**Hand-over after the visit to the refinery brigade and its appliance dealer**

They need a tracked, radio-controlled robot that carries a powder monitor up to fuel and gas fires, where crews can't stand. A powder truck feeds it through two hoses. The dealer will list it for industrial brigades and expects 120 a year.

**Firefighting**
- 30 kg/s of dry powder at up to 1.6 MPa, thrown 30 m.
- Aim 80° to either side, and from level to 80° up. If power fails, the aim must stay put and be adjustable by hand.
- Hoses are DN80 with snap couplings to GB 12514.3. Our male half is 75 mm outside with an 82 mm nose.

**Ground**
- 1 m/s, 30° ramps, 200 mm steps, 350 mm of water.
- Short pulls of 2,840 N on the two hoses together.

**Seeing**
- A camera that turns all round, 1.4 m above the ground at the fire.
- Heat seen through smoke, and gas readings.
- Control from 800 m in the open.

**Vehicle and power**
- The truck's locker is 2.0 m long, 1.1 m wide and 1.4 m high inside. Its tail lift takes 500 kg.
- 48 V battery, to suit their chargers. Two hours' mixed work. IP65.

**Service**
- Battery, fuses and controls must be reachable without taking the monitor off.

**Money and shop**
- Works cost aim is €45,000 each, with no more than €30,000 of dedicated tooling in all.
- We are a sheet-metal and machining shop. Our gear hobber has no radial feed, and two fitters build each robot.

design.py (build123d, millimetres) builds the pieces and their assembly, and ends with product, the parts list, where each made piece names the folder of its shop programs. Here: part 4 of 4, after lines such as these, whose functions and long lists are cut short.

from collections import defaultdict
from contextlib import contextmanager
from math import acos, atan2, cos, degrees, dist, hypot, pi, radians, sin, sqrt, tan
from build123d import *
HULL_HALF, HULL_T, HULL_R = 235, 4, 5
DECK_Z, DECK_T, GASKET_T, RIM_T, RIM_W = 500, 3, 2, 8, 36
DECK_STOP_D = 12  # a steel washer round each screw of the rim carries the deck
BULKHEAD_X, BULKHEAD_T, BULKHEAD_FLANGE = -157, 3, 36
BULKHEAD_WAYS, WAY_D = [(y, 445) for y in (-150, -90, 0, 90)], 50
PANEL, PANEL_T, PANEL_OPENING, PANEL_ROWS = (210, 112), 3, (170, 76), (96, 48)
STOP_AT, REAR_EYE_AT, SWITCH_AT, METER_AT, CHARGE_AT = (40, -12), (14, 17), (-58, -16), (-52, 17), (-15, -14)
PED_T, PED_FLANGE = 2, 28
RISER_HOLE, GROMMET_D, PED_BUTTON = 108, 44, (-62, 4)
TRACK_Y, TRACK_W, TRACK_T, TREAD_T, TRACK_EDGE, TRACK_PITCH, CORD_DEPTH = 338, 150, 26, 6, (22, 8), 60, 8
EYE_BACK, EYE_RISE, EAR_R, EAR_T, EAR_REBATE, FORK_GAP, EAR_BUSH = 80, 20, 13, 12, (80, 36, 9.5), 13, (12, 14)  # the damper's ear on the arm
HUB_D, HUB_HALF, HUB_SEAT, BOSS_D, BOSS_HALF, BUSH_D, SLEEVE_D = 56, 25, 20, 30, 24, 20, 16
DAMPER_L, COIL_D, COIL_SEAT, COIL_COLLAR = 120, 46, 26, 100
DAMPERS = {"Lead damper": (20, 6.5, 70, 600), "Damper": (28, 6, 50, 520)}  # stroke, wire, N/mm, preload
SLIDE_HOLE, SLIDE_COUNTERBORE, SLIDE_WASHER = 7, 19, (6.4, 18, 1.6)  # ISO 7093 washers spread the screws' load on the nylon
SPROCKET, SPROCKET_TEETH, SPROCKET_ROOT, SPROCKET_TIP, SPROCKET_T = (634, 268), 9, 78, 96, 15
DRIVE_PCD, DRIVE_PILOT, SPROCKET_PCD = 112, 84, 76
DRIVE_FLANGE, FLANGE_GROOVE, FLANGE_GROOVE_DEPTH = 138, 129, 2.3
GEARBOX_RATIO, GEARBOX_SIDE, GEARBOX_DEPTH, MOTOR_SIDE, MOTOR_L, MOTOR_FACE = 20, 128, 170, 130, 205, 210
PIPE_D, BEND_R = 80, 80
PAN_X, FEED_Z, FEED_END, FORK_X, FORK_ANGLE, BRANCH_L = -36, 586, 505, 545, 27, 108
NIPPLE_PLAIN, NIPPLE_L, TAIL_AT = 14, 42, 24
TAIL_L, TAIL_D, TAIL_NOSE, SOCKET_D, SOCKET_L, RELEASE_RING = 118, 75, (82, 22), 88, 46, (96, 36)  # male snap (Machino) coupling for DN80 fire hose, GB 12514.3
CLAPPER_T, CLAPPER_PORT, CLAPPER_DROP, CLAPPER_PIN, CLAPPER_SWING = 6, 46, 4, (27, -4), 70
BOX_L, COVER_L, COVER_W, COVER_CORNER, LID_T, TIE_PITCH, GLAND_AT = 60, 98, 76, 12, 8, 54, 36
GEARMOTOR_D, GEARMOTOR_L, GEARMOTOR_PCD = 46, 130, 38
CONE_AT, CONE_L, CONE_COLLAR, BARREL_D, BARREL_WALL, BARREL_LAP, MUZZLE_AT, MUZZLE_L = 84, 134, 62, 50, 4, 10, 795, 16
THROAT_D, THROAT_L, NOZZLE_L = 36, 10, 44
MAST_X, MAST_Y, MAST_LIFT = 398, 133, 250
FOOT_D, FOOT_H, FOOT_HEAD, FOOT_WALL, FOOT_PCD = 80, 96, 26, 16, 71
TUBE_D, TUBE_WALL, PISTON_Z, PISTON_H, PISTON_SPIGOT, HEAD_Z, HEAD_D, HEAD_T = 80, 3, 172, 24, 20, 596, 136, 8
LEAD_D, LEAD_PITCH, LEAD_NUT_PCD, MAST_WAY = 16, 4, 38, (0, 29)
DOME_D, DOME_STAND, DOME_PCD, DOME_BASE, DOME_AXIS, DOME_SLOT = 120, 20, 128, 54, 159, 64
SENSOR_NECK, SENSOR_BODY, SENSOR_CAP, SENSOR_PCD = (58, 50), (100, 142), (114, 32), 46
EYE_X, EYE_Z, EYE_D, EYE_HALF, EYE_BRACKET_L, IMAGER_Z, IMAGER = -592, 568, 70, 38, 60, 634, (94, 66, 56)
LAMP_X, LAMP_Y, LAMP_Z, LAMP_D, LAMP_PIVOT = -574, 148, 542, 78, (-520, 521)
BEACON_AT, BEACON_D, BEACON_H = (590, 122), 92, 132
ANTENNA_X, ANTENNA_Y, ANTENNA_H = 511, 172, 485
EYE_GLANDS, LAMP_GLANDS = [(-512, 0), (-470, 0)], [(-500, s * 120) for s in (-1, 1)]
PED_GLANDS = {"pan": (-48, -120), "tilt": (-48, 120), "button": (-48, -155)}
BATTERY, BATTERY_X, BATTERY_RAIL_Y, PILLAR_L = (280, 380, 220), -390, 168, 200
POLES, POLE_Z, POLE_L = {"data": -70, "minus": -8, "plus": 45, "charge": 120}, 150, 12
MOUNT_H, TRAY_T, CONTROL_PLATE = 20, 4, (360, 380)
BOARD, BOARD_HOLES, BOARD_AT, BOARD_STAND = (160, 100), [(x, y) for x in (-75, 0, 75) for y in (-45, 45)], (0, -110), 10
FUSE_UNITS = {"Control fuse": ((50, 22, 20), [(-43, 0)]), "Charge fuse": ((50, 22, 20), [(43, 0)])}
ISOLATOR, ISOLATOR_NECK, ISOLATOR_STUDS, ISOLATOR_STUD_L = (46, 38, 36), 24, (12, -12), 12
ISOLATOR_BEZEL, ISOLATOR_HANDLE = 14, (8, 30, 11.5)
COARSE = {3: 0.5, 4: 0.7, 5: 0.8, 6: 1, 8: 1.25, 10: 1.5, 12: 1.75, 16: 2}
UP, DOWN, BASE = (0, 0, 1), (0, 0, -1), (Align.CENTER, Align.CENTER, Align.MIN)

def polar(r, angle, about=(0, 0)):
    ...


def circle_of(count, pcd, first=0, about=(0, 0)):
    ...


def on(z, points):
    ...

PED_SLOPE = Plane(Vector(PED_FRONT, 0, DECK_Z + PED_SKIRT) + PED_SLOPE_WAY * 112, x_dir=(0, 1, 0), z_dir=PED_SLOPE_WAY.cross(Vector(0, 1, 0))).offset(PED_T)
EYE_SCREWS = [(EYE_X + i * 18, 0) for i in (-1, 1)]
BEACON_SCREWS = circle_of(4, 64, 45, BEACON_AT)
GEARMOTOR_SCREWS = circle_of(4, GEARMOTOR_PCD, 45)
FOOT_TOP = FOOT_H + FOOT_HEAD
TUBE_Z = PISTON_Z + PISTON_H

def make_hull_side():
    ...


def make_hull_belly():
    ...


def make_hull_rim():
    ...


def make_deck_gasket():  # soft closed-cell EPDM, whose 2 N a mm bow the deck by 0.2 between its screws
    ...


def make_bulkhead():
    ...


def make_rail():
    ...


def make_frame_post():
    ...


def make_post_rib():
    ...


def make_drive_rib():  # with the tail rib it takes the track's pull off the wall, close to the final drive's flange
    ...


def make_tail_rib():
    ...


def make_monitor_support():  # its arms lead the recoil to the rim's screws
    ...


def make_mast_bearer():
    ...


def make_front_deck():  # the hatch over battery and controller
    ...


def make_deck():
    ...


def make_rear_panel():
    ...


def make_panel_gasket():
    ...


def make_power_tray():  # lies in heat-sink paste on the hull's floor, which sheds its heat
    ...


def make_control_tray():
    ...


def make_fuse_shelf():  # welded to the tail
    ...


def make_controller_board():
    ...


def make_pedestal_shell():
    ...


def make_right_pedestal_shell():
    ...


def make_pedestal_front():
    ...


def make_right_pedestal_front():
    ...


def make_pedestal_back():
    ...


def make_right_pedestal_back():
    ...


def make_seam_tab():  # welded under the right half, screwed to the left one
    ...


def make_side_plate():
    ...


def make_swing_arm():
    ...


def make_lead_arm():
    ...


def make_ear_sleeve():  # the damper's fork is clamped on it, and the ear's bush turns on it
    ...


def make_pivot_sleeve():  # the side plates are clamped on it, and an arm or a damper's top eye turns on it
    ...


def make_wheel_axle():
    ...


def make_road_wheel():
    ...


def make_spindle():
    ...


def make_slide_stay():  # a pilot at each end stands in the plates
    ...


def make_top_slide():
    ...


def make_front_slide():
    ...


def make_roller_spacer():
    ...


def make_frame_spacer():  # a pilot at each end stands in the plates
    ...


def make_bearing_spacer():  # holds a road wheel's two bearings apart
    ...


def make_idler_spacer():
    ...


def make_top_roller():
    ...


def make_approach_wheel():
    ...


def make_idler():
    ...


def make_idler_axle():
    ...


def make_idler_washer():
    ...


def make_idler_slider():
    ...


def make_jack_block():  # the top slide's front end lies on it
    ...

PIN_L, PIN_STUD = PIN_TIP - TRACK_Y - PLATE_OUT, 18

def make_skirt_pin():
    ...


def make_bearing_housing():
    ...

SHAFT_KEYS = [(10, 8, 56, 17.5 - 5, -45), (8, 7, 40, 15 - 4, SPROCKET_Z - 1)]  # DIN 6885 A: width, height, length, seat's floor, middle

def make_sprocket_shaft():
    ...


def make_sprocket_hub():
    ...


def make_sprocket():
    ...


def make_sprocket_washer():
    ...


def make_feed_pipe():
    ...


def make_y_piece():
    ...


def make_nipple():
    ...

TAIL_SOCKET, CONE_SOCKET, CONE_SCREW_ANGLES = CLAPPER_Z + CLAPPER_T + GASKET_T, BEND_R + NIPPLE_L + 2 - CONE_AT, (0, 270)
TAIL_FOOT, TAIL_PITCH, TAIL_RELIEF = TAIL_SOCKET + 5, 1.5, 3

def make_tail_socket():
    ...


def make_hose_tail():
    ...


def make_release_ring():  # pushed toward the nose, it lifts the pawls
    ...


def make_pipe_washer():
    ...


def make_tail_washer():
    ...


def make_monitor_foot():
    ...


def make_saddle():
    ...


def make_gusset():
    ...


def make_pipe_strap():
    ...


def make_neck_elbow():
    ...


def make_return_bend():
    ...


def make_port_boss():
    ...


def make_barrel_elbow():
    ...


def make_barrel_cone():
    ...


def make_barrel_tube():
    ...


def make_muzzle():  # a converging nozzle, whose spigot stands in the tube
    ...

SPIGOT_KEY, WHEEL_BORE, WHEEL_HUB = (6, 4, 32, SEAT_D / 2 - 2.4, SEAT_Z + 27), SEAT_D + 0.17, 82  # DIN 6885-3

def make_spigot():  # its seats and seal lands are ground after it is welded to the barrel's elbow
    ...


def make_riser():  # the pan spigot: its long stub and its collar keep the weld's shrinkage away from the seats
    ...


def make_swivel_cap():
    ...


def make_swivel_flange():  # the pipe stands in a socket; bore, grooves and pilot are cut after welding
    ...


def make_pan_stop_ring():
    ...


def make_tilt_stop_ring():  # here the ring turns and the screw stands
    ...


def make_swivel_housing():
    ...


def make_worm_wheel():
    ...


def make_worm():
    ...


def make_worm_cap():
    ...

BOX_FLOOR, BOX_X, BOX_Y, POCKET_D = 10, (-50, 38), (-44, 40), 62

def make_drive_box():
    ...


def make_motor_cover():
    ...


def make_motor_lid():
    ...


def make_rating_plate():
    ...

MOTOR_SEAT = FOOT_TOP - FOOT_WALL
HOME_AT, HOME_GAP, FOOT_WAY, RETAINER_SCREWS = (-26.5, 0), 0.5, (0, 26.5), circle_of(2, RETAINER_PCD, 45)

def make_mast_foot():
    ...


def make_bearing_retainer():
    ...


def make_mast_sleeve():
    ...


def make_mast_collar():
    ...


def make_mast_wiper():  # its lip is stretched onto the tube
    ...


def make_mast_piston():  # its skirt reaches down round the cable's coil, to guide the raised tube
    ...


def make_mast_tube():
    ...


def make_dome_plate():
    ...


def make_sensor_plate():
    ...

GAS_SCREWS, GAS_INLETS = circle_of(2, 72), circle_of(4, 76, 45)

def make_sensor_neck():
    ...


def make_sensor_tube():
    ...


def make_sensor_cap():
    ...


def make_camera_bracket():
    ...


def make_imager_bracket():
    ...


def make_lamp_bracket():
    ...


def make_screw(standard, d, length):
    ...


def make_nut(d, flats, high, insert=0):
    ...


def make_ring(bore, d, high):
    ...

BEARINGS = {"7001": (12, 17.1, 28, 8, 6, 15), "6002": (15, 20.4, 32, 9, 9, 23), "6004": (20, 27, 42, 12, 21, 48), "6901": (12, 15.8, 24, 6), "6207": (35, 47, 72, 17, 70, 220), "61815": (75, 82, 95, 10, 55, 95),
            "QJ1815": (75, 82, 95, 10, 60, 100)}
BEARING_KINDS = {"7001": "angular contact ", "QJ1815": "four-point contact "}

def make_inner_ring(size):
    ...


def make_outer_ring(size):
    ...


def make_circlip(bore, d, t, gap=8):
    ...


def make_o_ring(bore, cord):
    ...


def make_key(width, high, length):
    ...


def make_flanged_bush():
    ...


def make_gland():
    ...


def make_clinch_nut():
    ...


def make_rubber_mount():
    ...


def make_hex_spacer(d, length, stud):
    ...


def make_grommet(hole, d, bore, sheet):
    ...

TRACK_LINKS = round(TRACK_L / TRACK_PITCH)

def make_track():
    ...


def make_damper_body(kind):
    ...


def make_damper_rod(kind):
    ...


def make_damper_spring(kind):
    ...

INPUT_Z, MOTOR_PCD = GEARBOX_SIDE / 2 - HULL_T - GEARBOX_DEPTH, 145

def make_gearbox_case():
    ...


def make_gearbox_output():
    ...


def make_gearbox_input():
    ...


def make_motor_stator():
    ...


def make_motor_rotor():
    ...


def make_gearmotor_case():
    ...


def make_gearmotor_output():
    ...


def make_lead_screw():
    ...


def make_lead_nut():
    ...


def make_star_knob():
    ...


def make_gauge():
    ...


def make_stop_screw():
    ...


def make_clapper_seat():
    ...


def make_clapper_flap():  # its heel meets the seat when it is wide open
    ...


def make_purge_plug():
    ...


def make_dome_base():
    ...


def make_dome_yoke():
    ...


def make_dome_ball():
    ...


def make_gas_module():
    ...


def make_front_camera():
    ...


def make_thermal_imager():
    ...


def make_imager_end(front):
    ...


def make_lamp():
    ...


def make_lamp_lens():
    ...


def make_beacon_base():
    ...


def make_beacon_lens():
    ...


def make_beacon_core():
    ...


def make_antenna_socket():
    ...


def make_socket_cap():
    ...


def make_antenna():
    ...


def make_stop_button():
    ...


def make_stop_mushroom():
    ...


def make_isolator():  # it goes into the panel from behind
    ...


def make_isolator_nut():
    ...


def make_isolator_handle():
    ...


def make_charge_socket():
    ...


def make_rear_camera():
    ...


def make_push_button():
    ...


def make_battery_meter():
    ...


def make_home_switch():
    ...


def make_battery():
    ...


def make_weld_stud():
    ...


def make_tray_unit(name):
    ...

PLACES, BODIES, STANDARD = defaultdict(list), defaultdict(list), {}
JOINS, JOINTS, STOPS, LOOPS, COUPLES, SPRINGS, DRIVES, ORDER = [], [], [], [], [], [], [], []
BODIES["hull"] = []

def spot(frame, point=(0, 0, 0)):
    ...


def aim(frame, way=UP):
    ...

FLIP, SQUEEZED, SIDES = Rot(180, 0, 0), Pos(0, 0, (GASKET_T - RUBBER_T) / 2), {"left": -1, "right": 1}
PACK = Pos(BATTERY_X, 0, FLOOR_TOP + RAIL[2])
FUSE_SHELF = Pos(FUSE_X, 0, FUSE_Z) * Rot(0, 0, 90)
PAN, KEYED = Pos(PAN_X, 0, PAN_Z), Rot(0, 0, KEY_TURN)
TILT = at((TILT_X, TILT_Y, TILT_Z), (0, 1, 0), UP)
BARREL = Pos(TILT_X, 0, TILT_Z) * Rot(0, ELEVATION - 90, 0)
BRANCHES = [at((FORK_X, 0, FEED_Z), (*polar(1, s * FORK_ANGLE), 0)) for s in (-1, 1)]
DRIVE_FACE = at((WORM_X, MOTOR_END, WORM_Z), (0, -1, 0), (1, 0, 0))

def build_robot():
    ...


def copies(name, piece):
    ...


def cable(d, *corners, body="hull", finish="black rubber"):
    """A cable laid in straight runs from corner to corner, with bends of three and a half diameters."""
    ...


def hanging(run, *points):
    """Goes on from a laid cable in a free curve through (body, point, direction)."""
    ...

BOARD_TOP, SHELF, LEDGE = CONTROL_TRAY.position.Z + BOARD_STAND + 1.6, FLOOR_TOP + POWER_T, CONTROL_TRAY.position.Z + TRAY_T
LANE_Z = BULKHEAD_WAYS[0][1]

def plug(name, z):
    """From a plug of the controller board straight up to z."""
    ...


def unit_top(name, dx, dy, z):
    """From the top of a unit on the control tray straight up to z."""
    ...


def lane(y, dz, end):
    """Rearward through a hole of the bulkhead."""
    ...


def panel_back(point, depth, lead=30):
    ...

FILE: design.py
def isolator_stud(k, lead=30):
    return panel_back((SWITCH_AT[0] + ISOLATOR_STUDS[k], SWITCH_AT[1]), ISOLATOR_NECK + ISOLATOR[2] + ISOLATOR_STUD_L, lead)


def fuse_lead(name, end, x):
    """From a terminal of a fuse on the shelf straight forward to x."""
    (length, width, high), [(along, _)] = FUSE_UNITS[name]
    start = spot(FUSE_SHELF, (along + end * length / 3, width / 2, HULL_T + high / 2))
    return [start, (x, *start[1:])]


def mast_cable(name, s, start, y, dz, top):
    """Up through the foot, in a coil under the piston, and on to the head."""
    frame, lift = Pos(MAST_X, s * MAST_Y, DECK_Z), f"{name} mast"
    x0, y0, _ = spot(frame, (*FOOT_WAY, 0))
    run = cable(5, *start, *lane(y, dz, 300), (x0, y0, LANE_Z + dz), (x0, y0, DECK_Z + FOOT_TOP - 1))
    low, rise, quarters = FOOT_TOP + 11, 24, 8
    coil = [("hull" if k < 3 else lift, spot(frame, (*polar(34, 135 + 78.75 * k), low + rise * k / quarters)), (*polar(1, 225 + 78.75 * k), 0.05)) for k in range(quarters + 1)]
    return hanging(run, *coil, *((lift, spot(frame, p), UP) for p in ((*MAST_WAY, PISTON_Z + 4), (*MAST_WAY, TUBE_Z + 60), (0, 20, HEAD_Z - 120), (0, 0, HEAD_Z - 60), (0, 0, top))))


def monitor_cable(name, side, y, *loop):
    # A bight in the pedestal pays out up to 250 through the grommet, of which a full pan needs 180; its points stand on the hull
    way, mouth, gland, z = PED_SLOPE.z_dir, PED_SLOPE.origin + Vector(0, 3.5 * side, 0), PED_GLANDS[name], DECK_Z + 50
    run = cable(6, *plug(name, LANE_Z + 14), *lane(y, 14, -130), (*gland, LANE_Z + 14), (*gland, z), (45, gland[1], z), (45, 65 * side, z), (-70, 60 * side, z))
    return hanging(run, ("hull", (-128, 24 * side, z + 6), (-0.7, -0.6 * side, 0.3)), ("hull", mouth - way * 12, way), ("hull", mouth + way * 12, way), *loop)


def cable_list():
    red, motor_box = "#b02018 rubber", SPROCKET[0] - MOTOR_FACE - 170
    pole = lambda name, x, z: [(p := spot(PACK, (BATTERY[0] / 2 + POLE_L, POLES[name], POLE_Z))), (x, p[1], p[2]), (x, p[1], z)]
    down = lambda x, y, dz, high: [(x, y, LANE_Z + dz), (x, y, SHELF + high)]
    pan_gland, tilt_gland = (spot(frame * DRIVE_FACE, (0, BOX_Y[1] + 22, GLAND_AT)) for frame in (PAN, TILT))
    inside = lambda frame, way: ("turret", spot(frame * DRIVE_FACE, (0, GEARMOTOR_D / 2, GLAND_AT)), way)
    return [
        # 48 V to the track drives, 35 mm2
        cable(12, *pole("plus", -190, LEDGE + 18), (-238, POLES["plus"], LEDGE + 18), finish=red),
        cable(12, (-318, 45, LEDGE + 18), (-365, 45, LEDGE + 18), (-365, -42, LEDGE + 18), (-295, -42, LEDGE + 18), (-230, 8, LANE_Z), (400, 8, LANE_Z), (570, *isolator_stud(0)[0][1:]), *isolator_stud(0), finish=red),
        cable(12, *isolator_stud(1)[::-1], (560, *isolator_stud(1)[0][1:]), (400, 22, 366), (-105, 22, 366), (-105, 22, SHELF + 62), finish=red),
        cable(12, (-82.5, 50, SHELF + 30), (-60.5, 50, SHELF + 30), finish=red),
        cable(12, *pole("minus", -194, LANE_Z), (-48, -8, LANE_Z), (-48, -35, SHELF + 45)),
        cable(8, (-25, -21, SHELF + 25), (-25, 21, SHELF + 25), finish=red),
        cable(8, (-45, -21, SHELF + 25), (-45, 21, SHELF + 25)),
        *(cable(11, (22, s * 113, SHELF + 45), (22, s * 113, 344), (motor_box, s * 113, 344), finish="#d06018 rubber") for s in (-1, 1)),
        *(cable(6, (22, s * 137, SHELF + 45), (22, s * 137, 344), (motor_box, s * 137, 344)) for s in (-1, 1)),
        cable(5, (34.5, -60, SHELF + 15), (47, -60, SHELF + 15)),
        cable(5, (22, 60, SHELF + 45), (22, 60, SHELF + 66), (143, 60, SHELF + 66), (143, 60, SHELF + 30)),
        # 48 V to the controls, precharge and charging
        cable(4, *fuse_lead("Control fuse", -1, 660), isolator_stud(1)[1], finish=red),
        cable(4, *fuse_lead("Control fuse", 1, 600), (480, -82, LANE_Z - 25), *down(-85, -140, -25, 36), finish=red),
        cable(4, (-72.5, -140, SHELF + 20), (-60.5, -140, SHELF + 20)),
        cable(3, (-135, -120, SHELF + 36), (-135, -120, SHELF + 85), (-135, 120, SHELF + 85), (-135, 120, SHELF + 35), finish=red),
        cable(3, (-113, 120, SHELF + 10), (-107, 120, SHELF + 10), finish=red),
        cable(3, (-93, 105, SHELF + 10), (-93, 70, SHELF + 10), finish=red),
        cable(3, *down(-85, -150, -15, 36)[::-1], (600, -101, LANE_Z - 15), *panel_back(METER_AT, 20)),
        cable(6, *pole("charge", -198, LEDGE + 11), (-235, POLES["charge"], LEDGE + 11)),
        cable(6, *unit_top("Charge diode", -15, 0, LANE_Z - 6), *lane(100, -6, 480), *fuse_lead("Charge fuse", 1, 600)[::-1]),
        cable(6, *fuse_lead("Charge fuse", -1, 655), *panel_back(CHARGE_AT, 30)),
        # the stop button's two channels
        cable(4, *plug("stop", LANE_Z - 6), *lane(-78, -6, 200), (560, 40, LANE_Z - 14), *panel_back(STOP_AT, 45)),
        cable(4, *plug("contactor", LANE_Z + 4), *lane(-78, 4, -125), (-125, 55, LANE_Z + 4), (-125, 55, SHELF + 62)),
        cable(4, *down(-85, -125, -45, 36)[::-1], (520, 20, LANE_Z - 45), *panel_back((STOP_AT[0] - 5, STOP_AT[1]), 45)),
        cable(4, *down(-48, 90, -45, 45)[::-1], (520, 60, LANE_Z - 45), *panel_back((STOP_AT[0] + 5, STOP_AT[1]), 45)),
        cable(4, (15, -21, SHELF + 25), (15, 21, SHELF + 25)),
        cable(3, (-60.5, 140, SHELF + 28), (-113, 140, SHELF + 28)),
        # 24 V and signals
        cable(6, *plug("supply", LANE_Z - 13), *lane(-90, -13, -122), (-122, -140, LANE_Z - 13), (-122, -140, SHELF + 36), finish=red),
        cable(4, *plug("bus", LANE_Z), *lane(-90, 0, -48), (-48, -90, SHELF + 45)),
        cable(4, (-5, -21, SHELF + 25), (-5, 21, SHELF + 25)),
        cable(4, *pole("data", -200, LEDGE + 36), *plug("bus", LEDGE + 36)[::-1]),
        cable(4, *plug("bus", LEDGE + 42), *unit_top("Inclinometer", 0, 0, LEDGE + 42)[::-1]),
        cable(4, *plug("radio", LEDGE + 42), *unit_top("Data radio", 30, 0, LEDGE + 42)[::-1]),
        cable(4, *plug("cameras", LEDGE + 82), *unit_top("Network switch", 40, -20, LEDGE + 82)[::-1]),
        cable(5, *unit_top("Network switch", 25, -20, LEDGE + 46), *unit_top("Video radio", 25, 0, LEDGE + 46)[::-1]),
        cable(4, *plug("beacon", LANE_Z + 5), *lane(-138, 5, 250), (360, -60, LANE_Z + 5), (*BEACON_AT, LANE_Z + 5), (*BEACON_AT, DECK_Z)),
        cable(5, *unit_top("Network switch", 40, 15, LANE_Z + 8), *lane(98, 8, 520), *panel_back(REAR_EYE_AT, 30, 45)),
        *(cable(5, *unit_top(radio, dx - 30, -10, LEDGE + rise), *unit_top("Diplexer", dx, 10, LEDGE + rise)[::-1]) for radio, dx, rise in (("Data radio", 0, 44), ("Video radio", -12, 52))),
        cable(5, *unit_top("Diplexer", 10, -10, LANE_Z + 6), *lane(-162, 6, 330), (380, -185, LANE_Z + 6), (ANTENNA_X, -ANTENNA_Y, LANE_Z + 6), (ANTENNA_X, -ANTENNA_Y, DECK_Z - 16)),
        *(cable(5, *plug(f"{name} lift", LANE_Z + dz), *lane(y, dz, 200), (MAST_X, s * MAST_Y, LANE_Z + dz), (MAST_X, s * MAST_Y, DECK_Z + MOTOR_SEAT - GEARMOTOR_L)) for (name, s), y, dz in zip(SIDES.items(), (-150, -102), (0, 5))),
        *(cable(3, *plug(f"{name} lift", LANE_Z - 6), *lane(y, -6, 200), (MAST_X + HOME_AT[0], s * MAST_Y, LANE_Z - 6), (MAST_X + HOME_AT[0], s * MAST_Y, DECK_Z + MOTOR_SEAT)) for (name, s), y in zip(SIDES.items(), (-161, -102))),
        mast_cable("left", -1, unit_top("Network switch", 10, 15, LANE_Z + 12), 84, 12, HEAD_Z + HEAD_T + DOME_STAND),
        mast_cable("right", 1, plug("bus", LANE_Z + 9), -84, 9, HEAD_Z + HEAD_T + SENSOR_NECK[1] + 22),
        *(cable(4, *plug("lamps", LANE_Z + 12), (x, y, LANE_Z + 12), (x, y, LAMP_Z), (LAMP_PIVOT[0] - 16, y * 1.1, LAMP_Z)) for x, y in LAMP_GLANDS),
        cable(6, *unit_top("Network switch", -40, 0, LANE_Z), (*EYE_GLANDS[0], LANE_Z), (*EYE_GLANDS[0], EYE_Z), (EYE_X + 56, 0, EYE_Z)),
        hanging(cable(6, *unit_top("Network switch", -20, 0, LANE_Z), (*EYE_GLANDS[1], LANE_Z), (*EYE_GLANDS[1], DECK_Z + 26)),
                ("hull", (-480, 0, 620), (-0.2, 0, 1)), ("hull", (EYE_X + IMAGER[0] / 2 + 10, 0, IMAGER_Z + IMAGER[2] / 2 + 6), (-1, 0, 0))),
        hanging(cable(3, *plug("button", LANE_Z - 13), *lane(-150, -13, -130), (*PED_GLANDS["button"], LANE_Z - 13), (*PED_GLANDS["button"], DECK_Z + 24)),
                ("hull", (-95, -125, 540), (-1, 0.6, 0.1)), ("hull", PED_SLOPE.from_local_coords((*PED_BUTTON, -30)), PED_SLOPE.z_dir)),
        monitor_cable("pan", -1, -150, ("hull", (-205, -4, 705), (-0.1, 0, 1)), ("turret", (-175, -40, 819), (0.4, -0.4, 0.7)), ("turret", (-125, -90, 862), (0.7, -0.5, 0)), ("turret", pan_gland, DOWN), inside(PAN, DOWN)),
        monitor_cable("tilt", 1, -90, ("hull", (-205, 6, 695), (-0.3, 0.3, 1)), ("turret", (-255, 70, 725), (-0.5, 1, -0.1)), ("turret", (-300, 190, 735), (-0.2, 1, 0.4)), ("turret", (-306, 245, 800), UP), ("turret", tilt_gland, (0, -1, 0)), inside(TILT, (0, -1, 0))),
    ]


def made(name, material, finish, **words):
    return name, {"folder": name.lower().replace(" ", "_").replace("-", "_"), "material": material, "finish": finish, **words}


def bought(name, what, finish, material=None, grams=None, threads=(), **words):
    return name, {"bought": what, "finish": finish, **{k: v for k, v in (("material", material), ("grams", grams), ("threads", list(threads))) if v}, **words}


def thread(d, start, length, way=DOWN, pitch=None, male=False):
    return {"male": male, "d": d, "pitch": pitch or COARSE[d], "from": list(start), "to": [a + length * b for a, b in zip(start, way)]}


S235, S355, C45, SS, AL, AL_SHEET, AL_PROFILE = "mild steel S235", "structural steel S355", "steel C45", "stainless steel 304", "aluminium 6061-T6", "aluminium 5052-H32", "aluminium 6063-T6"
FREE, EPDM, POM = "free-cutting steel 11SMnPb30", "rubber EPDM", "acetal (POM)"
BLACK, DECK_ORANGE, PED_ORANGE, ORANGE, ZINC, STEEL, RUBBER = "#161618 paint", "#e2602e paint", "#d9761f paint", "#d85f2c paint", "zinc steel", "stainless steel", "black rubber"
BARREL_THREAD = [thread(22, (0, 0, 0), 14, pitch=1, male=True)]
GEARBOX = "right-angle gearbox 20:1, planetary input stage and spiral bevel, frame 130, keyed hollow output 35"
SERVO = "brushless servo motor 48 V 1.5 kW 3000 rpm, 4.8 N m, with encoder and 24 V spring-applied brake of 16 N m"
DAMPER = {kind: f"coil-over damper {DAMPER_L} eye to eye, top eye bushed to {SLEEVE_D}, stroke {stroke}, spring {rate} N/mm preloaded to {preload} N" for kind, (stroke, _, rate, preload) in DAMPERS.items()}
DOME = "dome camera 24 V 20 W, IP66, with pan and tilt servo motors and slip ring"
LEAD_SET = "lead screw set Tr16x4 with machined ends, stop collars and bronze flange nut with flats"
CLAPPER = "clapper check valve insert DN50, 25 bar, stainless, with a PTFE-faced flap"
GEARMOTORS = {"Monitor": "planetary gear motor 24 V 75 W, 56 rpm, 9 N m, multi-turn absolute encoder, hollow D output", "Lift": "planetary gear motor 24 V 40 W, 300 rpm, 0.9 N m, Hall encoder, hollow D output"}
TRAY_UNITS = {"Servo driver": ("servo driver 48 V, 40 A rated, 120 A peak, RS485, with safe torque off, brake and dump outputs", 900), "Contactor": ("DC contactor 48 V 200 A, coil 24 V 4 W", 450),
              "Main fuse": ("fuse 200 A 58 V in a covered holder", 120), "Control fuse": ("fuse 10 A 58 V in a covered holder", 30),
              "Charge fuse": ("fuse 15 A 58 V in a covered holder", 30), "Charge diode": ("blocking diode module 100 V 30 A, insulated base", 60),
              "Dump resistor": ("braking resistor 3 ohm 500 W, aluminium case, with thermal switch", 950), "Precharge resistor": ("resistor 100 ohm 50 W, aluminium case", 50),
              "Precharge relay": ("relay 60 V DC 5 A, coil 24 V 1 W", 40), "Converter": ("DC/DC converter 48 V to 24 V 15 A, fused", 600),
              "Data radio": ("data radio 24 V 5 W, RS485, encrypted, 1000 m", 200), "Video radio": ("video radio 24 V 12 W, Ethernet, 1000 m", 280), "Diplexer": ("antenna diplexer, 900 MHz and 1.4 GHz", 90),
              "Network switch": ("camera switch 24 V, 5 ports, each with a current-limited power feed", 250), "Inclinometer": ("two-axis inclinometer 24 V 1 W, RS485", 90)}

def piece_list():
    return dict([
        *(made(name, S235, BLACK) for name in ("Hull belly", "Hull side", "Hull rim", "Bulkhead", "Rail", "Frame post", "Post rib", "Drive rib", "Tail rib", "Fuse shelf", "Rear panel", "Lamp bracket")),
        *(made(name, S235, DECK_ORANGE) for name in ("Deck", "Front deck", "Monitor support", "Mast bearer")),
        *(made(name, S235, PED_ORANGE) for name in ("Pedestal shell", "Pedestal front", "Pedestal back", "Right pedestal shell", "Right pedestal front", "Right pedestal back", "Seam tab")),
        *(made(name, EPDM, RUBBER) for name in ("Panel gasket", "Pipe washer", "Tail washer", "Mast wiper")),
        made("Deck gasket", "foam", RUBBER),
        *(made(name, AL_SHEET, "aluminium") for name in ("Power tray", "Control tray")),
        made("Controller board", "FR4", "green plastic"),
        made("Side plate", S355, BLACK),
        made("Skirt pin", FREE, "blackened steel", threads=[thread(8, (0, 0, -2), PIN_STUD - 2, male=True)]),
        *(made(name, "ductile iron", BLACK) for name in ("Swing arm", "Lead arm")),
        made("Road wheel", "aluminium A380", "#1c1c24 paint"),
        *(made(name, C45, ZINC) for name in ("Wheel axle", "Spindle", "Idler axle", "Sprocket shaft")),
        *(made(name, FREE, ZINC) for name in ("Pivot sleeve", "Ear sleeve", "Slide stay", "Roller spacer", "Idler spacer", "Bearing spacer", "Frame spacer", "Idler washer", "Sprocket washer")),
        *(made(name, "PA6", "black plastic") for name in ("Top roller", "Approach wheel", "Top slide", "Front slide")),
        *(made(name, AL, BLACK) for name in ("Jack block", "Bearing housing", "Mast foot", "Mast tube", "Dome plate", "Sensor plate", "Sensor neck", "Sensor tube", "Sensor cap")),
        *(made(name, C45, BLACK) for name in ("Sprocket", "Sprocket hub", "Idler")),
        made("Idler slider", FREE, BLACK),
        *(made(name, SS, ORANGE) for name in ("Feed pipe", "Y-piece", "Monitor foot", "Saddle", "Gusset", "Pipe strap", "Neck elbow", "Return bend", "Port boss", "Barrel elbow", "Riser", "Spigot", "Swivel flange")),
        made("Nipple", SS, ORANGE, threads=[thread(PIPE_D, (0, 0, NIPPLE_L), NIPPLE_L - NIPPLE_PLAIN - 4, pitch=2, male=True)]),
        made("Tail socket", "brass C360", "brass", threads=[thread(PIPE_D, (0, 0, 3), TAIL_SOCKET - 8, UP, 2), thread(TAIL_D, (0, 0, SOCKET_L), SOCKET_L - TAIL_FOOT - TAIL_RELIEF, pitch=TAIL_PITCH)]),
        made("Hose tail", "brass C360", "brass", threads=[thread(TAIL_D, (0, 0, TAIL_FOOT), SOCKET_L - TAIL_FOOT - 1, UP, TAIL_PITCH, True)]),
        made("Release ring", "brass C360", "brass"),
        made("Barrel cone", AL, ORANGE, threads=[thread(PIPE_D, (0, 0, 13), CONE_SOCKET - 18, UP, 2)]),
        *(made(name, AL, ORANGE) for name in ("Barrel tube", "Muzzle", "Swivel cap", "Swivel housing", "Worm cap", "Drive box", "Motor lid")),
        made("Motor cover", AL_PROFILE, ORANGE),
        made("Mast sleeve", AL_PROFILE, BLACK),
        made("Worm wheel", "phosphor bronze", "bronze"),
        made("Worm", "alloy steel 42CrMo4", "steel"),
        *(made(f"{name} stop ring", C45, "steel") for name in ("Pan", "Tilt")),
        *(made(name, POM, "black plastic") for name in ("Mast piston", "Mast collar")),
        *(made(name, SS, STEEL) for name in ("Camera bracket", "Imager bracket", "Rating plate", "Bearing retainer")),

        *((name, {"bought": name, "finish": STEEL}) for name in STANDARD),
        *((f"Lock nut M{d}", {"bought": f"ISO7040 M{d}", "finish": STEEL}) for d in (6, 8, 10, 12, 16)),
        *((f"Washer M{d}", {"bought": f"ISO7089 M{d}", "finish": STEEL}) for d in (6, 10, 12, 16)),
        bought("Bonded seal", "bonded seal washer 8.7x14x1, steel with an NBR lip", ZINC, S235, 1),
        bought("Large washer M6", "large washer ISO 7093 6.4x18x1.6", STEEL, SS, 3),
        bought("Heavy washer M12", "heavy washer DIN 7349 13x30x6", STEEL, SS, 27),
        bought("Nut M12", "ISO4032 M12", STEEL),
        bought("Gland nut", "ISO4035 M12x1.5", STEEL),
        bought("Cable gland", "GLAND M12", "chrome"),
        bought("Clinch nut", "CLINCH M6", ZINC),
        bought("Board standoff", f"STANDOFF M3x{BOARD_STAND}", ZINC),
        *(bought(f"Bearing {size} {ring}", f"BEARING {size}" if len(row) == 4 else f"{BEARING_KINDS.get(size, '')}ball bearing {size}-2RS {row[0]}x{row[2]}x{row[3]}", "steel",
                 *(("bearing steel 100Cr6", row[4 + k]) if len(row) > 4 else ()))
          for size, row in BEARINGS.items() for k, ring in enumerate(("inner", "outer"))),
        bought("Circlip 12", "circlip DIN 471 12x1", "blackened steel", "spring steel", 0.6, flexible=True),
        bought("Circlip 32", "circlip 32x1.2 for a DIN 472 groove, with its lugs turned outward", "blackened steel", "spring steel", 2, flexible=True),
        bought("Circlip 42", "circlip DIN 472 42x1.75", "blackened steel", "spring steel", 6, flexible=True),
        bought("Circlip 75", "circlip DIN 471 75x2.5", "blackened steel", "spring steel", 25, flexible=True),
        *(bought(f"Key {w}x{h}x{length}", f"parallel key DIN 6885 {w}x{h}x{length}", "steel", C45) for w, h, length, *_ in (*SHAFT_KEYS, SPIGOT_KEY)),
        bought("Pivot bush", "flanged bronze bush 16x20x17, oil-filled", "bronze", "sintered bronze", 16),
        bought("Ear bush", "wrapped bronze bush {}x{}x{}, PTFE-lined".format(*EAR_BUSH, EAR_T), "bronze", "phosphor bronze", 4),
        bought("Deck stop", f"spacer washer 6.4x{DECK_STOP_D}x{GASKET_T}", STEEL, SS, 1.3),
        bought("Shaft seal", "double-lip shaft seal 35x52x10 NBR", RUBBER, "rubber NBR", 20),
        bought("Flange seal", "ORING 126x3", RUBBER, "rubber NBR"),
        bought("Wiper ring", "ORING 79x3", RUBBER, "rubber NBR"),
        bought("Pressure seal", "ORING 71x3", RUBBER, "rubber NBR"),
        bought("Track", f"rubber track {TRACK_W}x{TRACK_PITCH}x{TRACK_LINKS} with steel cores and cords, flame-retardant", "#505256 rubber", "rubber", 21000),
        *(bought(f"{kind} body", what, "black paint", AL, 150) for kind, what in DAMPER.items()),
        *(bought(f"{kind} rod", what, "chrome", C45, 130) for kind, what in DAMPER.items()),
        *(bought(f"{kind} spring", what, STEEL, "spring steel", 170) for kind, what in DAMPER.items()),
        bought("Gearbox case", GEARBOX, "grey paint", AL, 9500, [thread(8, p, 18) for p in on(-HULL_T, circle_of(6, DRIVE_PCD))] + [thread(8, (-MOTOR_FACE, y, INPUT_Z + z), 18, (1, 0, 0)) for y, z in circle_of(4, MOTOR_PCD, 45)]),
        bought("Gearbox output", GEARBOX, "steel", C45, 2600),
        bought("Gearbox input", GEARBOX, "steel", C45, 450),
        bought("Motor stator", SERVO, "black paint", AL, 7200),
        bought("Motor rotor", SERVO, "steel", C45, 2600),
        *(bought(f"{kind} gearmotor", what, "steel", S235, 900, [thread(4, p, 10) for p in on(0, GEARMOTOR_SCREWS)]) for kind, what in GEARMOTORS.items()),
        *(bought(f"{kind} gearmotor output", what, "steel", C45, 50) for kind, what in GEARMOTORS.items()),
        bought("Lead screw", LEAD_SET, "steel", C45, 560),
        bought("Lead nut", LEAD_SET, "bronze", "phosphor bronze", 160, [thread(4, p, 6) for p in on(6, circle_of(4, LEAD_NUT_PCD, 45))]),
        bought("Home switch", "inductive proximity switch M6, 24 V, reach 2 mm", STEEL, SS, 15, [thread(6, (0, 0, 0), FOOT_WALL, male=True)]),
        bought("Star knob", "star knob 50, bore 10, with set screw thread", "black plastic", "PA6-GF30", 35, [thread(5, (11, 0, 6), 6, (-1, 0, 0))]),
        bought("Pressure gauge", "pressure gauge 63, 0 to 2.5 MPa, M14x1.5", STEEL, SS, 180, [thread(14, (0, 0, 0), 11, pitch=1.5, male=True)]),
        bought("Purge plug", "screw plug M14x1.5 with seal", STEEL, SS, 60, [thread(14, (0, 0, 0), 11, pitch=1.5, male=True)]),
        bought("Stop screw", "set screw with dog point DIN 915 M10x12, 45H", "blackened steel", "alloy steel 42CrMo4", 5, [thread(10, (0, 0, 12), 6.5, male=True)]),
        bought("Clapper seat", CLAPPER, STEEL, SS, 150),
        bought("Clapper flap", CLAPPER, STEEL, SS, 55),
        bought("Dome base", DOME, "#4c4e54 paint", AL, 900),
        bought("Dome yoke", DOME, "#4c4e54 paint", AL, 900),
        bought("Dome ball", DOME, "#3c3e44 paint", AL, 600),
        bought("Hex spacer", "hexagon spacer M4x20, male and female", STEEL, SS, 6, [thread(4, (0, 0, 0), 6, male=True), thread(4, (0, 0, DOME_STAND), 12)]),
        bought("Battery pillar", f"hexagon spacer M8x{PILLAR_L}, male and female", ZINC, FREE, 228, [thread(8, (0, 0, 0), 15, male=True), thread(8, (0, 0, PILLAR_L), 12)]),
        bought("Socket cap", "dust cap for type N socket", "chrome", "brass C360", 20, [thread(16, (0, 0, 0), 12, UP, 1)]),
        *(bought(name, "thermal imager 24 V 4 W, IP67", "black plastic", "PC", 45) for name in ("Imager front", "Imager back")),
        bought("Gas module", "eight-gas, humidity and temperature sensor module 24 V 3 W, RS485", "grey plastic", "ABS", 450, [thread(4, p, 6, UP) for p in on(0, GAS_SCREWS)]),
        bought("Front camera", "flameproof infrared camera 1080p 24 V 5 W, IP68", STEEL, SS, 900, [thread(6, (0, s * EYE_HALF, 0), 10, (0, -s, 0)) for s in (-1, 1)]),
        bought("Thermal imager", "thermal imager 24 V 4 W, IP67", "aluminium", AL, 450, [thread(4, (x - EYE_X + 6, y, 0), 8, UP) for x, y in EYE_SCREWS]),
        bought("Lamp", "spotlight with LEDs, 24 V 18 W, IP67", "black paint", "aluminium A380", 330),
        bought("Lamp lens", "spotlight with LEDs, 24 V 18 W, IP67", "#e8d8d4 plastic", "PC", 12),
        bought("Beacon base", "warning beacon with LEDs, 24 V 6 W, IP65", "black plastic", "ABS", 160, [thread(5, (x - BEACON_AT[0], y - BEACON_AT[1], 0), 15, UP) for x, y in BEACON_SCREWS]),
        bought("Beacon core", "warning beacon with LEDs, 24 V 6 W, IP65", "#c02838 plastic", "PC", 40),
        bought("Beacon lens", "warning beacon with LEDs, 24 V 6 W, IP65", "clear", "PC", 120),
        bought("Antenna socket", "type N bulkhead socket", "chrome", "brass C360", 45, [thread(16, (0, 0, 0), 16, pitch=1, male=True), thread(16, (0, 0, 22), 12, pitch=1, male=True)]),
        bought("Socket nut", "nut for type N bulkhead socket", "chrome", "brass C360", 5, [thread(16, (0, 0, 4), 4, pitch=1)]),
        bought("Antenna", "dual-band whip antenna with type N plug", "#2a2a2c plastic", "PA6-GF30", 90, [thread(16, (0, 0, 0), 12, UP, 1)]),
        bought("Stop button", "emergency stop button 22, latching, 2 NC, 24 V 10 A, IP67", "yellow plastic", "PA6", 45, BARREL_THREAD),
        bought("Stop mushroom", "emergency stop button 22, latching, 2 NC, 24 V 10 A, IP67", "#c0281e plastic", "PA6", 15),
        bought("Isolator", "battery isolator switch for a 22 hole, 60 V 250 A, IP67", "black plastic", "PA6-GF30", 260, [thread(22, (0, 0, ISOLATOR_BEZEL), ISOLATOR_BEZEL + PANEL_T, pitch=1, male=True)]),
        bought("Isolator nut", "bezel nut M22x1", "black plastic", "PA6-GF30", 11, [thread(22, (0, 0, 0), ISOLATOR_BEZEL, UP, 1)]),
        bought("Isolator handle", "push-on bar handle for a flatted 5 shaft", "black plastic", "PA6-GF30", 4),
        bought("Charge socket", "charging socket 22 with cap, 54.6 V 15 A, IP67", "black plastic", "PA6", 30, BARREL_THREAD),
        bought("Rear camera", "infrared panel camera 1080p 24 V 3 W, IP68", STEEL, SS, 60, BARREL_THREAD),
        bought("Push button", "push button 22, 24 V 2 A, IP67", STEEL, SS, 40, BARREL_THREAD),
        bought("Panel nut", "panel nut M22x1", "chrome", "brass C360", 6, [thread(22, (0, 0, 4), 4, pitch=1)]),
        bought("Battery meter", "battery meter 48 V, IP65", "black plastic", "ABS", 25, BARREL_THREAD),
        bought("Pedestal grommet", "rubber grommet for a 44 hole", RUBBER, EPDM, 12),
        bought("Bulkhead grommet", "rubber grommet for a 50 hole", RUBBER, EPDM, 6),
        bought("Rubber mount", "anti-vibration mount 25x20, M8 male and female", "#202020 paint", S235, 35, [thread(8, (0, 0, 0), 10, male=True), thread(8, (0, 0, MOUNT_H), 10)]),  # rubber between steel ends
        bought("Weld stud", "weld stud ISO 13918 M6x16", ZINC, S235, 4, [thread(6, (0, 0, 16), 12, male=True)]),
        bought("Battery", "ternary lithium battery pack 13S 48 V 70 Ah in a steel case, 210 A, 350 A for 10 s, with protection board, thermistors and RS485", "#24508c paint", S235, 35000),
        *(bought(name, what, "aluminium", AL, grams) for name, (what, grams) in TRAY_UNITS.items()),
    ])


if __name__ == "__main__":
    build_robot()
    assembly = Compound(children=[
        *copies("Hull belly", make_hull_belly()),  # Hull belly
        *copies("Bulkhead", make_bulkhead()),  # Bulkhead
        *copies("Rail", make_rail()),  # Rail
        *copies("Weld stud", make_weld_stud()),  # Weld stud
        *copies("Fuse shelf", make_fuse_shelf()),  # Fuse shelf
        *copies("Hull side", make_hull_side()),  # Hull side
        *copies("Frame post", make_frame_post()),  # Frame post
        *copies("Post rib", make_post_rib()),  # Post rib
        *copies("Drive rib", make_drive_rib()),  # Drive rib
        *copies("Tail rib", make_tail_rib()),  # Tail rib
        *copies("Hull rim", make_hull_rim()),  # Hull rim
        *copies("Bulkhead grommet", make_grommet(WAY_D, 57, 44, BULKHEAD_T)),  # Bulkhead grommet
        *copies("Gearbox case", make_gearbox_case()),  # Gearbox case
        *copies("Gearbox output", make_gearbox_output()),  # Gearbox output
        *copies("Gearbox input", make_gearbox_input()),  # Gearbox input
        *copies("Motor stator", make_motor_stator()),  # Motor stator
        *copies("Motor rotor", make_motor_rotor()),  # Motor rotor
        *copies("ISO4762 M8x25", make_screw("ISO4762", 8, 25)),  # ISO4762 M8x25
        *copies("Bearing housing", make_bearing_housing()),  # Bearing housing
        *copies("Shaft seal", make_ring(35, 52, 10)),  # Shaft seal
        *copies("Sprocket shaft", make_sprocket_shaft()),  # Sprocket shaft
        *copies("Bearing 6207 inner", make_inner_ring("6207")),  # Bearing 6207 inner
        *copies("Bearing 6207 outer", make_outer_ring("6207")),  # Bearing 6207 outer
        *copies("Key 10x8x56", make_key(10, 8, 56)),  # Key 10x8x56
        *copies("Key 8x7x40", make_key(8, 7, 40)),  # Key 8x7x40
        *copies("Flange seal", make_o_ring(FLANGE_GROOVE - 3, 3)),  # Flange seal
        *copies("Bonded seal", make_ring(8.7, 14, 1)),  # Bonded seal
        *copies("ISO4762 M8x30", make_screw("ISO4762", 8, 30)),  # ISO4762 M8x30
        *copies("Sprocket hub", make_sprocket_hub()),  # Sprocket hub
        *copies("Sprocket", make_sprocket()),  # Sprocket
        *copies("Sprocket washer", make_sprocket_washer()),  # Sprocket washer
        *copies("ISO10642 M10x25", make_screw("ISO10642", 10, 25)),  # ISO10642 M10x25
        *copies("Side plate", make_side_plate()),  # Side plate
        *copies("Spindle", make_spindle()),  # Spindle
        *copies("Slide stay", make_slide_stay()),  # Slide stay
        *copies("Top slide", make_top_slide()),  # Top slide
        *copies("Front slide", make_front_slide()),  # Front slide
        *copies("Large washer M6", make_ring(*SLIDE_WASHER)),  # Large washer M6
        *copies("ISO4762 M6x20", make_screw("ISO4762", 6, 20)),  # ISO4762 M6x20
        *copies("Lead arm", make_lead_arm()),  # Lead arm
        *copies("Swing arm", make_swing_arm()),  # Swing arm
        *copies("Ear bush", make_ring(EAR_BUSH[0], EAR_BUSH[1] + 0.04, EAR_T)),  # Ear bush
        *copies("Ear sleeve", make_ear_sleeve()),  # Ear sleeve
        *copies("Pivot bush", make_flanged_bush()),  # Pivot bush
        *copies("Pivot sleeve", make_pivot_sleeve()),  # Pivot sleeve
        *copies("Wheel axle", make_wheel_axle()),  # Wheel axle
        *copies("Bearing spacer", make_bearing_spacer()),  # Bearing spacer
        *copies("Bearing 6004 inner", make_inner_ring("6004")),  # Bearing 6004 inner
        *copies("Bearing 6004 outer", make_outer_ring("6004")),  # Bearing 6004 outer
        *copies("Circlip 42", make_circlip(36.5, 44.5, 1.75)),  # Circlip 42
        *copies("Lead damper body", make_damper_body("Lead damper")),  # Lead damper body
        *copies("Lead damper rod", make_damper_rod("Lead damper")),  # Lead damper rod
        *copies("Lead damper spring", make_damper_spring("Lead damper")),  # Lead damper spring
        *copies("Damper body", make_damper_body("Damper")),  # Damper body
        *copies("Damper rod", make_damper_rod("Damper")),  # Damper rod
        *copies("Damper spring", make_damper_spring("Damper")),  # Damper spring
        *copies("ISO4762 M8x35", make_screw("ISO4762", 8, 35)),  # ISO4762 M8x35
        *copies("Lock nut M8", make_nut(8, 13, 6.8, 2.4)),  # Lock nut M8
        *copies("Idler slider", make_idler_slider()),  # Idler slider
        *copies("Idler axle", make_idler_axle()),  # Idler axle
        *copies("Jack block", make_jack_block()),  # Jack block
        *copies("Nut M12", make_nut(12, 18, 10.8)),  # Nut M12
        *copies("ISO4017 M12x90", make_screw("ISO4017", 12, 90)),  # ISO4017 M12x90
        *copies("Frame spacer", make_frame_spacer()),  # Frame spacer
        *copies("Skirt pin", make_skirt_pin()),  # Skirt pin
        *copies("ISO4762 M10x80", make_screw("ISO4762", 10, 80)),  # ISO4762 M10x80
        *copies("ISO4762 M10x90", make_screw("ISO4762", 10, 90)),  # ISO4762 M10x90
        *copies("Washer M10", make_ring(10.5, 20, 2)),  # Washer M10
        *copies("Lock nut M10", make_nut(10, 16, 8.4, 3)),  # Lock nut M10
        *copies("Road wheel", make_road_wheel()),  # Road wheel
        *copies("Washer M16", make_ring(17, 30, 3)),  # Washer M16
        *copies("Lock nut M16", make_nut(16, 24, 14.8, 4.8)),  # Lock nut M16
        *copies("Roller spacer", make_roller_spacer()),  # Roller spacer
        *copies("Approach wheel", make_approach_wheel()),  # Approach wheel
        *copies("Bearing 6002 inner", make_inner_ring("6002")),  # Bearing 6002 inner
        *copies("Bearing 6002 outer", make_outer_ring("6002")),  # Bearing 6002 outer
        *copies("Circlip 32", make_circlip(27.5, 33.7, 1.2, 6)),  # Circlip 32
        *copies("Washer M12", make_ring(13, 24, 2.5)),  # Washer M12
        *copies("Lock nut M12", make_nut(12, 18, 10.8, 3.6)),  # Lock nut M12
        *copies("Top roller", make_top_roller()),  # Top roller
        *copies("Idler spacer", make_idler_spacer()),  # Idler spacer
        *copies("Idler", make_idler()),  # Idler
        *copies("Idler washer", make_idler_washer()),  # Idler washer
        *copies("ISO10642 M8x20", make_screw("ISO10642", 8, 20)),  # ISO10642 M8x20
        *copies("Heavy washer M12", make_ring(13, 30, 6)),  # Heavy washer M12
        *copies("ISO4762 M12x90", make_screw("ISO4762", 12, 90)),  # ISO4762 M12x90
        *copies("ISO4762 M6x12", make_screw("ISO4762", 6, 12)),  # ISO4762 M6x12
        *copies("Track", make_track()),  # Track
        *copies("Battery", make_battery()),  # Battery
        *copies("Battery pillar", make_hex_spacer(8, PILLAR_L, 15)),  # Battery pillar
        *copies("Rubber mount", make_rubber_mount()),  # Rubber mount
        *copies("Power tray", make_power_tray()),  # Power tray
        *copies("Washer M6", make_ring(6.4, 12, 1.6)),  # Washer M6
        *copies("Servo driver", make_tray_unit("Servo driver")),  # Servo driver
        *copies("ISO4762 M4x8", make_screw("ISO4762", 4, 8)),  # ISO4762 M4x8
        *copies("Contactor", make_tray_unit("Contactor")),  # Contactor
        *copies("Main fuse", make_tray_unit("Main fuse")),  # Main fuse
        *copies("Dump resistor", make_tray_unit("Dump resistor")),  # Dump resistor
        *copies("Precharge resistor", make_tray_unit("Precharge resistor")),  # Precharge resistor
        *copies("Precharge relay", make_tray_unit("Precharge relay")),  # Precharge relay
        *copies("Converter", make_tray_unit("Converter")),  # Converter
        *copies("Control fuse", make_tray_unit("Control fuse")),  # Control fuse
        *copies("Control tray", make_control_tray()),  # Control tray
        *copies("Board standoff", make_ring(3, 4.2, BOARD_STAND)),  # Board standoff
        *copies("Data radio", make_tray_unit("Data radio")),  # Data radio
        *copies("Video radio", make_tray_unit("Video radio")),  # Video radio
        *copies("Network switch", make_tray_unit("Network switch")),  # Network switch
        *copies("Diplexer", make_tray_unit("Diplexer")),  # Diplexer
        *copies("Inclinometer", make_tray_unit("Inclinometer")),  # Inclinometer
        *copies("Charge fuse", make_tray_unit("Charge fuse")),  # Charge fuse
        *copies("Charge diode", make_tray_unit("Charge diode")),  # Charge diode
        *copies("Controller board", make_controller_board()),  # Controller board
        *copies("ISO4762 M3x6", make_screw("ISO4762", 3, 6)),  # ISO4762 M3x6
        *copies("ISO4762 M8x12", make_screw("ISO4762", 8, 12)),  # ISO4762 M8x12
        *copies("Panel gasket", make_panel_gasket()),  # Panel gasket
        *copies("Rear panel", make_rear_panel()),  # Rear panel
        *copies("Stop button", make_stop_button()),  # Stop button
        *copies("Stop mushroom", make_stop_mushroom()),  # Stop mushroom
        *copies("Rear camera", make_rear_camera()),  # Rear camera
        *copies("Isolator", make_isolator()),  # Isolator
        *copies("Isolator nut", make_isolator_nut()),  # Isolator nut
        *copies("Isolator handle", make_isolator_handle()),  # Isolator handle
        *copies("Charge socket", make_charge_socket()),  # Charge socket
        *copies("Battery meter", make_battery_meter()),  # Battery meter
        *copies("Panel nut", make_nut(22, 27, 4)),  # Panel nut
        *copies("ISO7380 M4x10", make_screw("ISO7380", 4, 10)),  # ISO7380 M4x10
        *copies("Deck gasket", make_deck_gasket()),  # Deck gasket
        *copies("Deck stop", make_ring(6.4, DECK_STOP_D, GASKET_T)),  # Deck stop
        *copies("Deck", make_deck()),  # Deck
        *copies("Front deck", make_front_deck()),  # Front deck
        *copies("Monitor support", make_monitor_support()),  # Monitor support
        *copies("Mast bearer", make_mast_bearer()),  # Mast bearer
        *copies("Clinch nut", make_clinch_nut()),  # Clinch nut
        *copies("Mast foot", make_mast_foot()),  # Mast foot
        *copies("Lift gearmotor", make_gearmotor_case()),  # Lift gearmotor
        *copies("Lift gearmotor output", make_gearmotor_output()),  # Lift gearmotor output
        *copies("Home switch", make_home_switch()),  # Home switch
        *copies("Lead screw", make_lead_screw()),  # Lead screw
        *copies("Lead nut", make_lead_nut()),  # Lead nut
        *copies("Bearing retainer", make_bearing_retainer()),  # Bearing retainer
        *copies("Bearing 6901 inner", make_inner_ring("6901")),  # Bearing 6901 inner
        *copies("Bearing 6901 outer", make_outer_ring("6901")),  # Bearing 6901 outer
        *copies("Circlip 12", make_circlip(11.5, 15.5, 1, 2)),  # Circlip 12
        *copies("Mast piston", make_mast_piston()),  # Mast piston
        *copies("ISO4762 M4x50", make_screw("ISO4762", 4, 50)),  # ISO4762 M4x50
        *copies("Mast tube", make_mast_tube()),  # Mast tube
        *copies("ISO10642 M4x12", make_screw("ISO10642", 4, 12)),  # ISO10642 M4x12
        *copies("Mast sleeve", make_mast_sleeve()),  # Mast sleeve
        *copies("ISO7380 M5x12", make_screw("ISO7380", 5, 12)),  # ISO7380 M5x12
        *copies("Mast wiper", make_mast_wiper()),  # Mast wiper
        *copies("Mast collar", make_mast_collar()),  # Mast collar
        *copies("ISO4762 M4x20", make_screw("ISO4762", 4, 20)),  # ISO4762 M4x20
        *copies("Dome plate", make_dome_plate()),  # Dome plate
        *copies("Cable gland", make_gland()),  # Cable gland
        *copies("Hex spacer", make_hex_spacer(4, DOME_STAND, 6)),  # Hex spacer
        *copies("Dome base", make_dome_base()),  # Dome base
        *copies("Dome yoke", make_dome_yoke()),  # Dome yoke
        *copies("Dome ball", make_dome_ball()),  # Dome ball
        *copies("ISO4762 M4x10", make_screw("ISO4762", 4, 10)),  # ISO4762 M4x10
        *copies("Sensor plate", make_sensor_plate()),  # Sensor plate
        *copies("Sensor neck", make_sensor_neck()),  # Sensor neck
        *copies("Sensor tube", make_sensor_tube()),  # Sensor tube
        *copies("Gas module", make_gas_module()),  # Gas module
        *copies("ISO4762 M4x16", make_screw("ISO4762", 4, 16)),  # ISO4762 M4x16
        *copies("Sensor cap", make_sensor_cap()),  # Sensor cap
        *copies("ISO7380 M4x12", make_screw("ISO7380", 4, 12)),  # ISO7380 M4x12
        *copies("ISO4762 M5x50", make_screw("ISO4762", 5, 50)),  # ISO4762 M5x50
        *copies("ISO4762 M5x20", make_screw("ISO4762", 5, 20)),  # ISO4762 M5x20
        *copies("Beacon base", make_beacon_base()),  # Beacon base
        *copies("Beacon core", make_beacon_core()),  # Beacon core
        *copies("Beacon lens", make_beacon_lens()),  # Beacon lens
        *copies("ISO4762 M5x16", make_screw("ISO4762", 5, 16)),  # ISO4762 M5x16
        *copies("Gland nut", make_nut(12, 18, 6)),  # Gland nut
        *copies("Antenna socket", make_antenna_socket()),  # Antenna socket
        *copies("Socket nut", make_nut(16, 20, 4)),  # Socket nut
        *copies("Antenna", make_antenna()),  # Antenna
        *copies("Socket cap", make_socket_cap()),  # Socket cap
        *copies("ISO7380 M6x12", make_screw("ISO7380", 6, 12)),  # ISO7380 M6x12
        *copies("Camera bracket", make_camera_bracket()),  # Camera bracket
        *copies("ISO7380 M6x10", make_screw("ISO7380", 6, 10)),  # ISO7380 M6x10
        *copies("Front camera", make_front_camera()),  # Front camera
        *copies("Imager bracket", make_imager_bracket()),  # Imager bracket
        *copies("Thermal imager", make_thermal_imager()),  # Thermal imager
        *copies("Imager front", make_imager_end(True)),  # Imager front
        *copies("Imager back", make_imager_end(False)),  # Imager back
        *copies("ISO7380 M4x8", make_screw("ISO7380", 4, 8)),  # ISO7380 M4x8
        *copies("ISO4017 M6x12", make_screw("ISO4017", 6, 12)),  # ISO4017 M6x12
        *copies("Lamp bracket", make_lamp_bracket()),  # Lamp bracket
        *copies("Lamp", make_lamp()),  # Lamp
        *copies("Lamp lens", make_lamp_lens()),  # Lamp lens
        *copies("ISO4762 M6x40", make_screw("ISO4762", 6, 40)),  # ISO4762 M6x40
        *copies("Lock nut M6", make_nut(6, 10, 5.2, 1.8)),  # Lock nut M6
        *copies("Monitor foot", make_monitor_foot()),  # Monitor foot
        *copies("Saddle", make_saddle()),  # Saddle
        *copies("Gusset", make_gusset()),  # Gusset
        *copies("Feed pipe", make_feed_pipe()),  # Feed pipe
        *copies("Y-piece", make_y_piece()),  # Y-piece
        *copies("Spigot", make_spigot()),  # Spigot
        *copies("Pipe strap", make_pipe_strap()),  # Pipe strap
        *copies("Riser", make_riser()),  # Riser
        *copies("Nipple", make_nipple()),  # Nipple
        *copies("ISO4762 M8x20", make_screw("ISO4762", 8, 20)),  # ISO4762 M8x20
        *copies("ISO7380 M6x16", make_screw("ISO7380", 6, 16)),  # ISO7380 M6x16
        *copies("Pipe washer", make_pipe_washer()),  # Pipe washer
        *copies("Tail washer", make_tail_washer()),  # Tail washer
        *copies("Hose tail", make_hose_tail()),  # Hose tail
        *copies("Release ring", make_release_ring()),  # Release ring
        *copies("Tail socket", make_tail_socket()),  # Tail socket
        *copies("Clapper seat", make_clapper_seat()),  # Clapper seat
        *copies("Clapper flap", make_clapper_flap()),  # Clapper flap
        *copies("Pedestal shell", make_pedestal_shell()),  # Pedestal shell
        *copies("Pedestal front", make_pedestal_front()),  # Pedestal front
        *copies("Pedestal back", make_pedestal_back()),  # Pedestal back
        *copies("Right pedestal shell", make_right_pedestal_shell()),  # Right pedestal shell
        *copies("Right pedestal front", make_right_pedestal_front()),  # Right pedestal front
        *copies("Right pedestal back", make_right_pedestal_back()),  # Right pedestal back
        *copies("Seam tab", make_seam_tab()),  # Seam tab
        *copies("ISO7380 M4x6", make_screw("ISO7380", 4, 6)),  # ISO7380 M4x6
        *copies("Pedestal grommet", make_grommet(GROMMET_D, 56, 20, PED_T)),  # Pedestal grommet
        *copies("Push button", make_push_button()),  # Push button
        *copies("Swivel housing", make_swivel_housing()),  # Swivel housing
        *copies("Swivel cap", make_swivel_cap()),  # Swivel cap
        *copies("Wiper ring", make_o_ring(79, 3)),  # Wiper ring
        *copies("Bearing QJ1815 inner", make_inner_ring("QJ1815")),  # Bearing QJ1815 inner
        *copies("Bearing QJ1815 outer", make_outer_ring("QJ1815")),  # Bearing QJ1815 outer
        *copies("Bearing 61815 inner", make_inner_ring("61815")),  # Bearing 61815 inner
        *copies("Bearing 61815 outer", make_outer_ring("61815")),  # Bearing 61815 outer
        *copies("Key 6x4x32", make_key(6, 4, 32)),  # Key 6x4x32
        *copies("Pan stop ring", make_pan_stop_ring()),  # Pan stop ring
        *copies("Tilt stop ring", make_tilt_stop_ring()),  # Tilt stop ring
        *copies("Stop screw", make_stop_screw()),  # Stop screw
        *copies("Worm wheel", make_worm_wheel()),  # Worm wheel
        *copies("Circlip 75", make_circlip(72, 84, 2.5)),  # Circlip 75
        *copies("Worm", make_worm()),  # Worm
        *copies("Bearing 7001 inner", make_inner_ring("7001")),  # Bearing 7001 inner
        *copies("Bearing 7001 outer", make_outer_ring("7001")),  # Bearing 7001 outer
        *copies("Worm cap", make_worm_cap()),  # Worm cap
        *copies("ISO4762 M4x12", make_screw("ISO4762", 4, 12)),  # ISO4762 M4x12
        *copies("Star knob", make_star_knob()),  # Star knob
        *copies("ISO4026 M5x6", make_screw("ISO4026", 5, 6)),  # ISO4026 M5x6
        *copies("Drive box", make_drive_box()),  # Drive box
        *copies("Monitor gearmotor", make_gearmotor_case()),  # Monitor gearmotor
        *copies("Monitor gearmotor output", make_gearmotor_output()),  # Monitor gearmotor output

        *copies("Rating plate", make_rating_plate()),  # Rating plate
        *copies("Motor cover", make_motor_cover()),  # Motor cover
        *copies("Motor lid", make_motor_lid()),  # Motor lid
        *copies("ISO4762 M5x110", make_screw("ISO4762", 5, 110)),  # ISO4762 M5x110
        *copies("Neck elbow", make_neck_elbow()),  # Neck elbow
        *copies("Return bend", make_return_bend()),  # Return bend
        *copies("Swivel flange", make_swivel_flange()),  # Swivel flange
        *copies("Port boss", make_port_boss()),  # Port boss
        *copies("Purge plug", make_purge_plug()),  # Purge plug
        *copies("Pressure gauge", make_gauge()),  # Pressure gauge
        *copies("Pressure seal", make_o_ring(71, 3)),  # Pressure seal
        *copies("ISO4762 M4x100", make_screw("ISO4762", 4, 100)),  # ISO4762 M4x100
        *copies("Barrel elbow", make_barrel_elbow()),  # Barrel elbow
        *copies("Barrel cone", make_barrel_cone()),  # Barrel cone
        *copies("Barrel tube", make_barrel_tube()),  # Barrel tube
        *copies("Muzzle", make_muzzle()),  # Muzzle
        *copies("ISO4026 M6x6", make_screw("ISO4026", 6, 6)),  # ISO4026 M6x6
    ])

    product = {
        "name": "RXR-M30D tracked dry-powder firefighting robot",
        "yearly": 120,
        "pieces": piece_list(),
        "bodies": dict(BODIES),
        "joins": JOINS,  # the faces of mast feet, sleeves and heads, gas module, beacon, drive boxes, covers and lids are bedded in sealant, which has no join
        "joints": JOINTS,
        "stops": STOPS,
        "loops": LOOPS,
        "couples": COUPLES,
        "springs": SPRINGS,
        "drives": DRIVES,
        "tools": [{"on": "Muzzle-1", "at": spot(BARREL, (0, 0, MUZZLE_AT)), "payload_kg": 2}],  # the powder in the barrel
        # Rails: 48 V, 200 A from the battery through main fuse, isolator (on the rear panel) and contactor to two servo drivers (185 A together at peak torque and full speed), each of which
        # feeds a track motor with brake and encoder, and a dump resistor whose thermal switch it reads; 48 V, 10 A from the isolator through the control fuse to converter, meter and
        # precharge relay; 54.6 V, 15 A from the charge socket through charge fuse and blocking diode to the battery, so that the socket's pins are dead; 24 V, 15 A from the converter to
        # the controller board; 5 V, 1 A on the board, and 5 V, 0.5 A of their own for the encoders. Control fuse and charge fuse lie behind the rear panel.
        # Board: H-bridges of 40 milliohm, limited to 4 A, for the pan and tilt gear motors, and two limited to 3.2 A for the lifts, whose encoders and home switches return in the same cables;
        # two more of these for lamps and beacon, which switch both leads and bear a short; resettable fuses for camera switch, data radio, bus, the contactor's coil with the home switches,
        # and the pan and tilt encoders; RS485 to drivers, battery, inclinometer, gas module and data radio. The absolute encoders of pan and tilt follow the knobs with the power off.
        # From the two-axis inclinometer, pan and tilt the controller keeps the barrel so high that the recoil's moment stays under 80 % of the weight's about every edge of the tracks,
        # on level ground as on ramps and cross slopes. It reckons with 16 bar, unless a lower line pressure is set at the operator's terminal.
        # Stop button: its first contact feeds the contactor's coil and the H-bridges; its second feeds the drivers' safe-torque-off inputs, the brakes' 24 V and the precharge relay's coil.
        # The camera switch feeds the four cameras and the video radio. Both radios reach the dual-band whip through the diplexer; the capped socket is a spare.
        "cables": cable_list(),
        "order": ORDER,
        "show": [
            {"move": {"left track": 360, "right track": 360}, "seconds": 1.5, "steady": True},
            {"move": {"left mast": MAST_LIFT, "right mast": MAST_LIFT, "camera pan": -90, "camera tilt": 20}, "seconds": 1.5},
            {"move": {"pan": 60, "tilt": 25}, "seconds": 1.2},
            {"move": {"pan": -60, "tilt": -20, "camera pan": -150}, "seconds": 1.8},
            {"move": {"pan": 0, "tilt": 0, "left mast": 0, "right mast": 0, "camera pan": 0, "camera tilt": 0}, "seconds": 1.2},
        ],
        "spec": {
            "grams": 390000, "size": [1670, 940, 1350], "volts": 48, "ip": 65, "run_hours": 2,
            "flows": [{"of": "dry powder in nitrogen", "bar": 16, "in": spot(b, (0, 0, BRANCH_L + TAIL_AT + TAIL_L - 5)), "out": spot(BARREL, (0, 0, MUZZLE_AT - 5)), "bore": THROAT_D - 2, "open": {f"{name} clapper": CLAPPER_SWING}}
                      for name, b in zip(SIDES, BRANCHES)],
            "loads": [
                {"on": "Muzzle-1", "newtons": 1900, "way": aim(BARREL, DOWN), "at": spot(BARREL, (0, 0, MUZZLE_AT))},  # recoil
                *({"on": f"Hose tail-{k}", "newtons": 1420, "way": [1, 0, 0]} for k in (1, 2)),  # the hoses, dragged with the full pull
            ],
        },
    }
